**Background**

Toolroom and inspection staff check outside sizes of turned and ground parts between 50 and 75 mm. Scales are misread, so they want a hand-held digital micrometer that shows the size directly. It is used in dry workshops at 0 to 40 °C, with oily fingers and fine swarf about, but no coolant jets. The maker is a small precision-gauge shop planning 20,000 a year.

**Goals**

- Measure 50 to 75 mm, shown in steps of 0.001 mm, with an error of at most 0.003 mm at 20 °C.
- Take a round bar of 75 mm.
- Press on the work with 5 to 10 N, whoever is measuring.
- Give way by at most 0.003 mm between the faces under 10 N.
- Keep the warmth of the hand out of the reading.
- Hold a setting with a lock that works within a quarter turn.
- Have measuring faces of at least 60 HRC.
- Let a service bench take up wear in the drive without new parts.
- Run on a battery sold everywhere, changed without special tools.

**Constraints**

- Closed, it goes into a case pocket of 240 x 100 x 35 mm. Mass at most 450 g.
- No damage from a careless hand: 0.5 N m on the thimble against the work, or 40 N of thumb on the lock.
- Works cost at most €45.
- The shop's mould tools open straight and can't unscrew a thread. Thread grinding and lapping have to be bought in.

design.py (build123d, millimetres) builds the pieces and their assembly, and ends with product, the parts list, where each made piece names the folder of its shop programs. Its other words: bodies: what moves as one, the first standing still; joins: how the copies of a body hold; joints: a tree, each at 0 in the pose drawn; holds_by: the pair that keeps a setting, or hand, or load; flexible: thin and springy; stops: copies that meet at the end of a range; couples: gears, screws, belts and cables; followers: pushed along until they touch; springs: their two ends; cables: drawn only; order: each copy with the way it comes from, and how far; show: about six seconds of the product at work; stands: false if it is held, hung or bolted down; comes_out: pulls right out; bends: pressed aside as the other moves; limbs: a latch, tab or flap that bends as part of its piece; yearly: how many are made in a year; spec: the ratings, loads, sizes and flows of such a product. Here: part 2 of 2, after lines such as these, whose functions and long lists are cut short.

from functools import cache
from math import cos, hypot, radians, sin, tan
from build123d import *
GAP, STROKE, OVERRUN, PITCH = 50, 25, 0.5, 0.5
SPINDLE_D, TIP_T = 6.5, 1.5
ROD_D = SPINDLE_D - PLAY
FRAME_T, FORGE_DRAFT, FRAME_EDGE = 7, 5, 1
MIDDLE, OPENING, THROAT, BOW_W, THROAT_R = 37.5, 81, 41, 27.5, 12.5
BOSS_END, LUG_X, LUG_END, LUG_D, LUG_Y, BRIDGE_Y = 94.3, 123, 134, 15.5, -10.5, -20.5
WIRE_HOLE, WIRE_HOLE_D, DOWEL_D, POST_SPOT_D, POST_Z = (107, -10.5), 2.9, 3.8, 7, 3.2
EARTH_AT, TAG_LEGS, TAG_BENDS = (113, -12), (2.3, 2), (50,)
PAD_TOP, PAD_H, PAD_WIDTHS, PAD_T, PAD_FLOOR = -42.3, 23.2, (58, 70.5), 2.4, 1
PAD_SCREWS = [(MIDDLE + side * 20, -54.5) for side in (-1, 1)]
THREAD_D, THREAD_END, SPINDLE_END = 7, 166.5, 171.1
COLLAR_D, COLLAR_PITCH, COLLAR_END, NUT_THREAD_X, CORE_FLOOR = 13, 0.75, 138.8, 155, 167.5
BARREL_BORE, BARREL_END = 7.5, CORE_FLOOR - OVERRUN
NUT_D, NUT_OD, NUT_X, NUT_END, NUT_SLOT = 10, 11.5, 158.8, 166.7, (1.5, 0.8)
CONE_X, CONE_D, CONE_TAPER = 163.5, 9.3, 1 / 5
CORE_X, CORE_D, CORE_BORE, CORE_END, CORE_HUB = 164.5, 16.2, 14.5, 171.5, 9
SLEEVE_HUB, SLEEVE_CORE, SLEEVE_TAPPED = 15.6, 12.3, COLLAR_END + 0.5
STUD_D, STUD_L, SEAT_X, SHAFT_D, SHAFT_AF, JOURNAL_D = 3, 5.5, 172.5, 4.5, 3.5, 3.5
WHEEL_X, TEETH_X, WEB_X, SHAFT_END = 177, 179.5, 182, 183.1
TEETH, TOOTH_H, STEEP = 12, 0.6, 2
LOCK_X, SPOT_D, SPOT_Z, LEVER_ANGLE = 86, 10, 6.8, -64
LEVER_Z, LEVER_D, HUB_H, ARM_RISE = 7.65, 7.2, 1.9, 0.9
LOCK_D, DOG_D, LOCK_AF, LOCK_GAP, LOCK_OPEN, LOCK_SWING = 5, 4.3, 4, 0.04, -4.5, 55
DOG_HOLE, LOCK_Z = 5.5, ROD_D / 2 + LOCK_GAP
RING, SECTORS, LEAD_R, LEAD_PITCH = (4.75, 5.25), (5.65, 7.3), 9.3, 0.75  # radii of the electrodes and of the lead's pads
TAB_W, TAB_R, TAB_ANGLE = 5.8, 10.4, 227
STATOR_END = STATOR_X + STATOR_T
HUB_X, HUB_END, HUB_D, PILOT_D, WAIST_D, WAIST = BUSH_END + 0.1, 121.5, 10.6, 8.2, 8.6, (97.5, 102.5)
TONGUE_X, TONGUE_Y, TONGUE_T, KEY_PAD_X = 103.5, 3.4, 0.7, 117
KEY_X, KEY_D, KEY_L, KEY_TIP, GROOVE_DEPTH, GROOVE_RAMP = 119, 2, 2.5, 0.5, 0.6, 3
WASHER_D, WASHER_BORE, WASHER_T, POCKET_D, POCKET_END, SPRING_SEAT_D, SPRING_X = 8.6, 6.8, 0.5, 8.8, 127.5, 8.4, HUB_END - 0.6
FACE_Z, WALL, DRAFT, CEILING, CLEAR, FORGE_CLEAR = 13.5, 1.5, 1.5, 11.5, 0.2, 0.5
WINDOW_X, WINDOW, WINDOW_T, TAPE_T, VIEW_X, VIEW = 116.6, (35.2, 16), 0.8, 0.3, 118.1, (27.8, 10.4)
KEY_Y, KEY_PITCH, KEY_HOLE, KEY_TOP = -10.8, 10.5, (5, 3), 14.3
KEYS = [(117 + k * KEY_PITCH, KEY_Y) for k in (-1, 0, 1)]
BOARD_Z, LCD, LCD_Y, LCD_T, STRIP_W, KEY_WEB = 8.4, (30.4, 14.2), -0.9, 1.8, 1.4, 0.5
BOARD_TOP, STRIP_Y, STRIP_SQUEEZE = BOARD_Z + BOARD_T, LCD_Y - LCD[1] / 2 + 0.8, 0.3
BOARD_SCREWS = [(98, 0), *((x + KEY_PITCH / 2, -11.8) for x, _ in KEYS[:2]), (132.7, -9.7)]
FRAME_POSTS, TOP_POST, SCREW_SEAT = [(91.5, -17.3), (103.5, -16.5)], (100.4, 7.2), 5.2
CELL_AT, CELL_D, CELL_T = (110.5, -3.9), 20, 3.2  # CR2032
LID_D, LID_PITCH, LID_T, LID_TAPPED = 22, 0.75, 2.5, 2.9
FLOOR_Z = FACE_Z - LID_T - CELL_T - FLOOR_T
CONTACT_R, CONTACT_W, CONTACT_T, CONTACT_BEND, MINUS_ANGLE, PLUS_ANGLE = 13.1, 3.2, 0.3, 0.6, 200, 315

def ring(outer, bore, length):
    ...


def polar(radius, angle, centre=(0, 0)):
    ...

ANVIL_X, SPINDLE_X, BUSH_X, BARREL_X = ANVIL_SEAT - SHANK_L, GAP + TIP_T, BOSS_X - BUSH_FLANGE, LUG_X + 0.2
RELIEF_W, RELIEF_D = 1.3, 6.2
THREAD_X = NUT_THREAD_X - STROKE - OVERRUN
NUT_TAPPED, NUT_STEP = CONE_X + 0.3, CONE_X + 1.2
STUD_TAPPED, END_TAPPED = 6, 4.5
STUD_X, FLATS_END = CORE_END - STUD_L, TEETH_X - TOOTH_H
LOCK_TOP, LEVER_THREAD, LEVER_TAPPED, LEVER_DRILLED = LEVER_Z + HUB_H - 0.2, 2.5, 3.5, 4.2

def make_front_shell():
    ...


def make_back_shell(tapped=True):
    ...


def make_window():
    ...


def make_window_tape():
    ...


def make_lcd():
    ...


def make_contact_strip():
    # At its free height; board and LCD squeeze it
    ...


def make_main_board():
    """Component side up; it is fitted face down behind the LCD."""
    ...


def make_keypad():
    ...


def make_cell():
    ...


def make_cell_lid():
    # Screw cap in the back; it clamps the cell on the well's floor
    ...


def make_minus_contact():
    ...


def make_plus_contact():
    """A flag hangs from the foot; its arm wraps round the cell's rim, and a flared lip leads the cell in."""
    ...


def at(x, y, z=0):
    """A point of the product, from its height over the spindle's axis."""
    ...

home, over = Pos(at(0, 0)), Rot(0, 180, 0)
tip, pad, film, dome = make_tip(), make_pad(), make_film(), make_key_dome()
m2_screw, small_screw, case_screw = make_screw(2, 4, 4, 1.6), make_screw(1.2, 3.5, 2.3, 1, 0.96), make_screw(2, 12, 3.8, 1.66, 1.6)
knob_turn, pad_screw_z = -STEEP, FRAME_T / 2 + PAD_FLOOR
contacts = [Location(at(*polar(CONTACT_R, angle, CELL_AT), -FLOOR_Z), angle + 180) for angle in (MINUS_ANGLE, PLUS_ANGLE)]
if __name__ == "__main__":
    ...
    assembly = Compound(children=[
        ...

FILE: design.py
        Pos(at(*WIRE_HOLE, -4.3)) * ring(3, 2, 8.6),  # Wire sleeve-1
        home * make_front_shell(),  # Front shell-1
        home * make_back_shell(),  # Back shell-1
        Pos(at(WINDOW_X, 0, FACE_Z - WINDOW_T - TAPE_T)) * make_window_tape(),  # Window tape-1
        Pos(at(WINDOW_X, 0, FACE_Z - WINDOW_T)) * make_window(),  # Window-1
        Pos(at(VIEW_X, LCD_Y, CEILING)) * make_lcd(),  # LCD-1

        Pos(at(VIEW_X, STRIP_Y, BOARD_TOP)) * make_contact_strip(),  # Contact strip-1
        Pos(at(0, 0, BOARD_TOP)) * make_keypad(),  # Keypad-1
        *[Pos(at(x, y, BOARD_TOP)) * dome for x, y in KEYS],  # Key dome
        Pos(at(0, 0, BOARD_TOP)) * Rot(180, 0, 0) * make_main_board(),  # Main board-1
        *[Pos(at(x, y, BOARD_Z)) * over * small_screw for x, y in BOARD_SCREWS],  # Board screw
        contacts[0] * make_minus_contact(),  # Minus contact-1
        contacts[1] * make_plus_contact(),  # Plus contact-1
        *[place * Pos(0, 0, CONTACT_T) * small_screw for place in contacts],  # Contact screw
        Pos(at(*CELL_AT, LID_T - FACE_Z)) * make_cell(),  # Cell-1
        Pos(at(*CELL_AT, -FACE_Z)) * make_cell_lid(),  # Cell lid-1
        *[Pos(at(x, y, -SCREW_SEAT)) * over * case_screw for x, y in (*FRAME_POSTS, TOP_POST)],  # Case screw
        Pos(at(MIDDLE, PAD_TOP, FRAME_T / 2)) * pad,  # Pad-1
        Pos(at(MIDDLE, PAD_TOP, -FRAME_T / 2)) * over * pad,  # Pad-2
        *[Pos(at(x, y, pad_screw_z)) * m2_screw for x, y in PAD_SCREWS],  # Pad screw
        *[Pos(at(x, y, -pad_screw_z)) * over * m2_screw for x, y in PAD_SCREWS],  # Pad screw
    ])


GREY, BLACK = "#45484f plastic", "#131313 plastic"
STEEL, ABS = "free-cutting steel 11SMnPb30", "ABS"


def made(name, material, finish, **more):
    return {name: {"folder": name.lower().replace(" ", "_"), "material": material, "finish": finish, **more}}


def thread(male, d, pitch, start, end):
    return {"male": male, "d": d, "pitch": pitch, "from": start, "to": end}


def axial(male, d, pitch, start, end, origin):
    return thread(male, d, pitch, (0, 0, start - origin), (0, 0, end - origin))


def put(*copies, way=None, travel=None, **more):
    return {"put": list(copies), **({"from": way, "travel": travel} if way else {}), **more}


X, Y, Z, BACK_X, BACK_Z = (1, 0, 0), (0, 1, 0), (0, 0, 1), (-1, 0, 0), (0, 0, -1)
TURNS = 360 / PITCH
LEAD_AT, EARTH_PAD, CELL_PADS = (99.8, -11.9), (115.5, -9.6), [(WIRE_HOLE[0] + side * 1.1, WIRE_HOLE[1]) for side in (-1, 1)]


def cell_wire(angle, pad, finish):
    """From a cell contact, through the sleeve in the bridge, to its pad under the board."""
    start, lane = polar(CONTACT_R - 1.55, angle, CELL_AT), (0.4 * pad[0] + 0.6 * WIRE_HOLE[0], pad[1])
    run = Vector(lane) - Vector(start)
    return {"d": 0.7, "finish": finish, "through": [
        ["frame", at(*start, CONTACT_T - FLOOR_Z), Z], ["frame", at((start[0] + lane[0]) / 2, (start[1] + lane[1]) / 2, -5.2), tuple(run.normalized())],
        ["frame", at(*lane, -4.3), Z], ["frame", at(*lane, 4.3), Z], ["frame", at(*pad, BOARD_Z), Z]]}


product = {
    "name": "Electronic outside micrometer 50-75 mm",
    "yearly": 20000,
    "stands": False,
    "pieces": {
        **made("Frame", "steel C45", "#939e9d paint", threads=[  # the paint has a hammer finish
            thread(False, LOCK_D, PITCH, (LOCK_X, 0, SPOT_Z), (LOCK_X, 0, 3)),
            *[thread(False, 2, 0.4, (x, y, FRAME_T / 2), (x, y, -FRAME_T / 2)) for x, y in PAD_SCREWS],
            thread(False, 2, 0.4, (*EARTH_AT, POST_Z), (*EARTH_AT, -FRAME_T / 2))]),
        **made("Anvil", "steel C45", "steel"),  # its hard face is the carbide tip
        **made("Spindle", "tool steel O1", "steel", threads=[
            axial(True, THREAD_D, PITCH, THREAD_X, THREAD_END, SPINDLE_X), axial(False, STUD_D, 0.5, SPINDLE_END, SPINDLE_END - STUD_TAPPED, SPINDLE_X)]),
        **made("Guide bush", STEEL, "blackened steel"),
        **made("Barrel", STEEL, "steel", threads=[
            axial(False, THREAD_D, PITCH, NUT_THREAD_X, BARREL_END, BARREL_X), axial(True, NUT_D, PITCH, NUT_X - 0.7, CONE_X, BARREL_X),
            axial(True, COLLAR_D, COLLAR_PITCH, LUG_END, COLLAR_END, BARREL_X)]),
        **made("Taper nut", "brass C360", "brass", threads=[axial(False, NUT_D, PITCH, NUT_X, NUT_TAPPED, NUT_X)]),
        **made("Sleeve", ABS, GREY, threads=[axial(False, COLLAR_D, COLLAR_PITCH, LUG_END, SLEEVE_TAPPED, LUG_END)]),
        **made("Thimble core", "aluminium 6061-T6", "black anodised aluminium"),
        **made("Thimble grip", ABS, GREY),
        **made("Ratchet shaft", STEEL, "steel", threads=[
            axial(True, STUD_D, 0.5, STUD_X, CORE_END - RELIEF_W, STUD_X), axial(False, 2, 0.4, SHAFT_END, SHAFT_END - END_TAPPED, STUD_X)]),
        **made("Ratchet spring", "spring steel", "steel"),
        **made("Sliding wheel", "sintered steel", "steel"),
        **made("Knob wheel", "sintered steel", "steel"),
        **made("Knob", ABS, GREY),
        **made("Knob cap", "TPE", BLACK, flexible=True),  # its thin ring gives as it goes in
        **made("Lock screw", "brass C360", "brass", threads=[
            axial(True, LOCK_D, PITCH, LOCK_Z, LEVER_Z, LOCK_Z), axial(False, LEVER_THREAD, 0.45, LOCK_TOP, LOCK_TOP - LEVER_TAPPED, LOCK_Z)]),
        **made("Lock lever", "zinc", "chrome"),
        **made("Thrust washer", "stainless steel 304", "stainless steel"),
        **made("Rotor spring", "spring steel", "steel"),

        **made("Rotor hub", "brass C360", "brass", threads=[thread(False, KEY_D, 0.4, (0, HUB_D / 2, KEY_X - HUB_X), (0, TONGUE_Y, KEY_X - HUB_X))]),
        **made("Rotor disc", "FR4", "green plastic"),
        **made("Film", "PET", "white plastic"),
        **made("Stator", "FR4", "green plastic"),
        **made("Front shell", ABS, GREY),
        **made("Back shell", ABS, GREY, threads=[thread(False, LID_D, LID_PITCH, (*CELL_AT, -FACE_Z), (*CELL_AT, LID_TAPPED - FACE_Z))]),
        **made("Window tape", "PET", BLACK),  # coated with adhesive on both sides
        **made("Window", "PC", "clear"),
        **made("Keypad", "silicone", "#ead325 plastic"),  # yellow rubber
        **made("Main board", "FR4", "green plastic"),

        **made("Minus contact", "phosphor bronze", "nickel", flexible=True),
        **made("Plus contact", "phosphor bronze", "nickel", flexible=True),
        **made("Cell lid", ABS, BLACK, threads=[axial(True, LID_D, LID_PITCH, 0, LID_T, 0)]),
        **made("Pad", ABS, BLACK),
        "Tip": {"bought": f"carbide disc K10 {ROD_D:.2f} x {TIP_T}", "material": "tungsten carbide", "finish": "#55565c paint", "grams": 0.7},
        "LCD": {"bought": "segment LCD, 6 digits, 1/4 duty, 3 V", "material": "glass", "finish": "#aeb5a6 plastic", "grams": 2},
        "Contact strip": {"bought": "elastomeric LCD connector strip", "material": "silicone", "finish": "black rubber", "grams": 0.1},
        "Cell": {"bought": "lithium coin cell CR2032 3 V", "material": "stainless steel 304", "finish": "steel", "grams": 3},
        "Key dome": {"bought": "oblong metal snap dome contact 4 x 2.5, 2.5 N", "material": "stainless spring steel 301", "finish": "stainless steel",
                     "grams": 0.004, "flexible": True},
        "Earth tag": {"bought": "solder tag M2", "material": "brass C260", "finish": "tin", "grams": 0.05},
        "Earth screw": {"bought": "ISO7045 M2x4"},
        # It is driven 0.15 past touch, so that the hub's tongue presses it into the groove with 2.5 N; the tongue is drawn straight
        "Key screw": {"bought": "cone point set screw ISO 4027 M2 x 2.5", "material": "alloy steel 42CrMo4", "finish": "blackened steel", "grams": 0.05,
                      "threads": [axial(True, KEY_D, 0.4, 0, 0.75 - KEY_L, 0)]},
        "Drag ring": {"bought": "ORING 5x1"},  # its friction keeps the open lever where it is put
        "Wire sleeve": {"bought": "silicone sleeving 2 x 3", "material": "silicone", "finish": "white rubber", "grams": 0.04},
        "End washer": {"bought": "ISO7089 M2"},
        "End screw": {"bought": "ISO7045 M2x4"},
        "Pad screw": {"bought": "ISO7045 M2x4", "finish": "nickel"},
        "Lever screw": {"bought": "ISO7045 M2.5x3", "finish": "blackened steel"},  # with a nylon locking patch, so that the lever can be reset
        "Board screw": {"bought": "TAPPING 1.2x3.5"},
        "Contact screw": {"bought": "TAPPING 1.2x3.5"},
        "Case screw": {"bought": "TAPPING 2x12"},
    },
    "bodies": {
        "frame": ["Frame-1"],
        "spindle": ["Spindle-1", "Tip-2", "Thimble core-1", "Thimble grip-1", "Ratchet shaft-1", "Ratchet spring-1", "End washer-1", "End screw-1"],
        "rotor": ["Rotor hub-1", "Rotor disc-1", "Key screw-1", "Rotor spring-1"],
        "knob": ["Knob-1", "Knob wheel-1", "Knob cap-1"],
        "sliding wheel": ["Sliding wheel-1"],
        "cap": ["Cell lid-1"],
        "lock": ["Lock screw-1", "Lock lever-1", "Lever screw-1"],
    },
    "joins": [
        ["Anvil-1", "Frame-1", "press"], ["Guide bush-1", "Frame-1", "press"], ["Barrel-1", "Frame-1", "press"],
        ["Tip-1", "Anvil-1", "solder"], ["Tip-2", "Spindle-1", "solder"],
        ["Thimble grip-1", "Thimble core-1", "press"],  # on a knurl
        ["Knob cap-1", "Knob-1", "press"], ["Wire sleeve-1", "Frame-1", "press"],
        ["Key screw-1", "Rotor hub-1", "glue"], ["Ratchet shaft-1", "Spindle-1", "glue"],  # screwed, with a thread locker that a tool can break
        ["End screw-1", "Ratchet shaft-1", "glue"],  # likewise
        ["Rotor disc-1", "Rotor hub-1", "glue"], ["Film-1", "Stator-1", "glue"],
        ["Stator-1", "Guide bush-1", "glue"], ["Stator-1", "Film-2", "glue"], ["Film-2", "Frame-1", "glue"],  # this film insulates the stator's back
        *[[f"Key dome-{k + 1}", "Main board-1", "glue"] for k in range(len(KEYS))],  # by the adhesive foil that they come on
        ["Window tape-1", "Front shell-1", "glue"], ["Window-1", "Window tape-1", "glue"], ["LCD-1", "Front shell-1", "glue"],
    ],
    "joints": [
        {"name": "thimble", "type": "screw", "on": "frame", "moves": "spindle", "at": at(NUT_THREAD_X, 0), "axis": X, "pitch": PITCH,
         "range": [-OVERRUN * TURNS, (BARREL_END - THREAD_X + OVERRUN) * TURNS], "comes_out": True},  # past the stroke the key rides out of its groove
        {"name": "rotor", "type": "hinge", "on": "frame", "moves": "rotor", "at": at(KEY_X, 0), "axis": X},
        {"name": "cap", "type": "screw", "on": "frame", "moves": "cap", "at": at(*CELL_AT, -FACE_Z), "axis": BACK_Z, "pitch": LID_PITCH,
         "range": [0, LID_TAPPED / LID_PITCH * 360], "comes_out": True, "holds_by": ["Cell lid-1", "Cell-1"]},
        {"name": "knob", "type": "hinge", "on": "spindle", "moves": "knob", "at": at(TEETH_X, 0), "axis": X, "holds_by": ["Knob wheel-1", "Sliding wheel-1"]},
        {"name": "click", "type": "slide", "on": "spindle", "moves": "sliding wheel", "at": at(WHEEL_X, 0), "axis": X,
         "range": [-TOOTH_H - 0.1, 0]},  # the teeth lift it; it meets no stop behind
        {"name": "lock", "type": "screw", "on": "frame", "moves": "lock", "at": at(LOCK_X, 0, SPOT_Z), "axis": BACK_Z, "pitch": PITCH,
         "range": [LOCK_OPEN, LOCK_SWING], "holds_by": ["Lock screw-1", "Spindle-1"]},
    ],
    "stops": [
        {"joint": "thimble", "at": -OVERRUN * TURNS, "between": ["Thimble core-1", "Barrel-1"]},
        {"joint": "lock", "at": LOCK_OPEN, "between": ["Lock lever-1", "Front shell-1"]},
        {"joint": "lock", "at": LOCK_SWING, "between": ["Lock screw-1", "Spindle-1"]},
    ],
    "couples": [{"follows": "rotor", "drive": "thimble", "ratio": 1, "between": ["Key screw-1", "Spindle-1"]}],
    "followers": [{"joint": "click", "between": ["Sliding wheel-1", "Knob wheel-1"], "toward": 1}],
    "springs": [
        {"copy": "Ratchet spring-1", "from": ["spindle", at(SEAT_X, 0)], "to": ["sliding wheel", at(WHEEL_X, 0)]},
        {"copy": "Rotor spring-1", "from": ["rotor", at(SPRING_X, 0)], "to": ["frame", at(POCKET_END - WASHER_T, 0)]},
    ],
    "limbs": [{"name": name, "of": "Keypad-1", "box": [(x - KEY_HOLE[0] / 2, y - 3, 0.1), (x + KEY_HOLE[0] / 2, y + 3, KEY_TOP - BOARD_TOP + 0.1)],
               "at": at(x, y + KEY_HOLE[1] / 2 + 1, CEILING), "axis": X, "range": [0, 5]}
              for name, (x, y) in zip(("zero key", "unit key", "power key"), KEYS)],
    "bends": [[f"Key dome-{k + 1}", "Keypad-1"] for k in range(len(KEYS))],
    "cables": [
        cell_wire(MINUS_ANGLE, CELL_PADS[0], "black plastic"),
        cell_wire(PLUS_ANGLE, CELL_PADS[1], "red plastic"),
        {"d": 1.2, "finish": "grey plastic", "through": [  # from the stator: four phases, and the receiver's core in a grounded screen
            ["frame", at(STATOR_END, *polar(LEAD_R, TAB_ANGLE - 90)), X], ["frame", at(LEAD_AT[0], -9, 5.5), (0, -1, 0)],
            ["frame", at(*LEAD_AT, BOARD_Z), Z]]},
        {"d": 0.7, "finish": "green plastic", "through": [  # ties frame, barrel, spindle and hub to the circuit's ground
            ["frame", at(*polar(3.9, 45, EARTH_AT), POST_Z + 1.7), Z], ["frame", at(*EARTH_PAD, BOARD_Z), Z]]},
    ],
    "spec": {"size": [210, 79, None], "grams": 400, "volts": 3,
             "loads": [{"on": "Tip-1", "newtons": 10, "way": BACK_X, "at": at(0, 0)}, {"joint": "thimble", "newton_metres": 0.5},
                       {"joint": "lock", "newtons": 40}]},
    "order": [
        put("Frame-1"),
        put("Guide bush-1", way=BACK_X, travel=20),
        {"group": "anvil", "steps": [put("Anvil-1"), put("Tip-1", way=X, travel=5)]},
        put("@anvil", way=X, travel=10),
        put("Barrel-1", way=X, travel=15),  # the press is backed on the lug's milled inner face
        put("Taper nut-1", way=X, travel=15),
        # Here bush and nut are lapped in line, and both tips flat and parallel with the spindle screwed in; it then comes out for washing
        put("Wire sleeve-1", way=Z, travel=10),
        put("Earth tag-1", way=Z, travel=10),
        put("Earth screw-1", way=Z, travel=10),
        {"group": "stator", "steps": [put("Stator-1"), put("Film-1", way=X, travel=5), put("Film-2", way=BACK_X, travel=5)]},
        put("@stator", path=[(1.5, 0, 0), (0, 25, 0)]),
        put("Thrust washer-1", path=[(-8, 0, 0), (0, 20, 0)]),
        put("Rotor spring-1", path=[(-8, 0, 0), (0, 20, 0)]),
        {"group": "rotor", "steps": [put("Rotor hub-1"), put("Rotor disc-1", way=BACK_X, travel=5)]},
        put("@rotor", path=[(0.8, 0, 0), (0, 25, 0)]),
        {"group": "screw", "steps": [put("Spindle-1"), put("Tip-2", way=BACK_X, travel=5)]},
        put("@screw", way=X, travel=120),
        put("Key screw-1", way=Y, travel=10),
        {"group": "board", "steps": [put("Main board-1"), put(*[f"Key dome-{k + 1}" for k in range(len(KEYS))], way=Z, travel=5)]},
        {"group": "front", "steps": [
            put("Front shell-1"), put("Window tape-1", way=Z, travel=5), put("Window-1", way=Z, travel=5),
            put("LCD-1", way=BACK_Z, travel=15), put("Keypad-1", way=BACK_Z, travel=15), put("Contact strip-1", way=BACK_Z, travel=15),
            put("@board", way=BACK_Z, travel=15), put(*[f"Board screw-{k + 1}" for k in range(len(BOARD_SCREWS))], way=BACK_Z, travel=15)]},
        put("@front", way=Z, travel=20),
        {"group": "back", "steps": [
            put("Back shell-1"), put("Minus contact-1", "Plus contact-1", way=Z, travel=15), put("Contact screw-1", "Contact screw-2", way=Z, travel=15)]},
        put("@back", way=BACK_Z, travel=20),
        put("Case screw-1", "Case screw-2", "Case screw-3", way=BACK_Z, travel=25),
        put("Sleeve-1", way=X, travel=40),
        {"group": "thimble", "steps": [put("Thimble grip-1"), put("Thimble core-1", way=X, travel=10)]},
        put("@thimble", way=X, travel=35),
        put("Ratchet shaft-1", way=X, travel=10),
        put("Ratchet spring-1", way=X, travel=15),
        put("Sliding wheel-1", way=X, travel=10),
        {"group": "knob", "steps": [put("Knob-1"), put("Knob wheel-1", way=BACK_X, travel=15)]},
        put("@knob", way=X, travel=15),
        put("End washer-1", way=X, travel=5),
        put("End screw-1", way=X, travel=10),
        put("Knob cap-1", way=X, travel=5),
        put("Lock screw-1", way=Z, travel=10),
        put("Drag ring-1", way=Z, travel=10),
        put("Lock lever-1", way=Z, travel=10),
        put("Lever screw-1", way=Z, travel=10),
        put("Pad-1", way=Z, travel=5),
        put("Pad screw-1", "Pad screw-2", way=Z, travel=10),
        put("Pad-2", way=BACK_Z, travel=5),
        put("Pad screw-3", "Pad screw-4", way=BACK_Z, travel=10),
        put("Cell-1", way=BACK_Z, travel=10),
        put("Cell lid-1", way=BACK_Z, travel=5),
    ],
    "show": [
        {"move": {"thimble": STROKE * TURNS}, "seconds": 2},
        {"move": {"thimble": 0}, "seconds": 2},
        {"move": {"knob": -90}, "seconds": 0.8},
        {"move": {"lock": LOCK_SWING}, "seconds": 0.6},
        {"move": {"zero key": 5}, "seconds": 0.3},
        {"move": {"zero key": 0}, "seconds": 0.3},
    ],
}
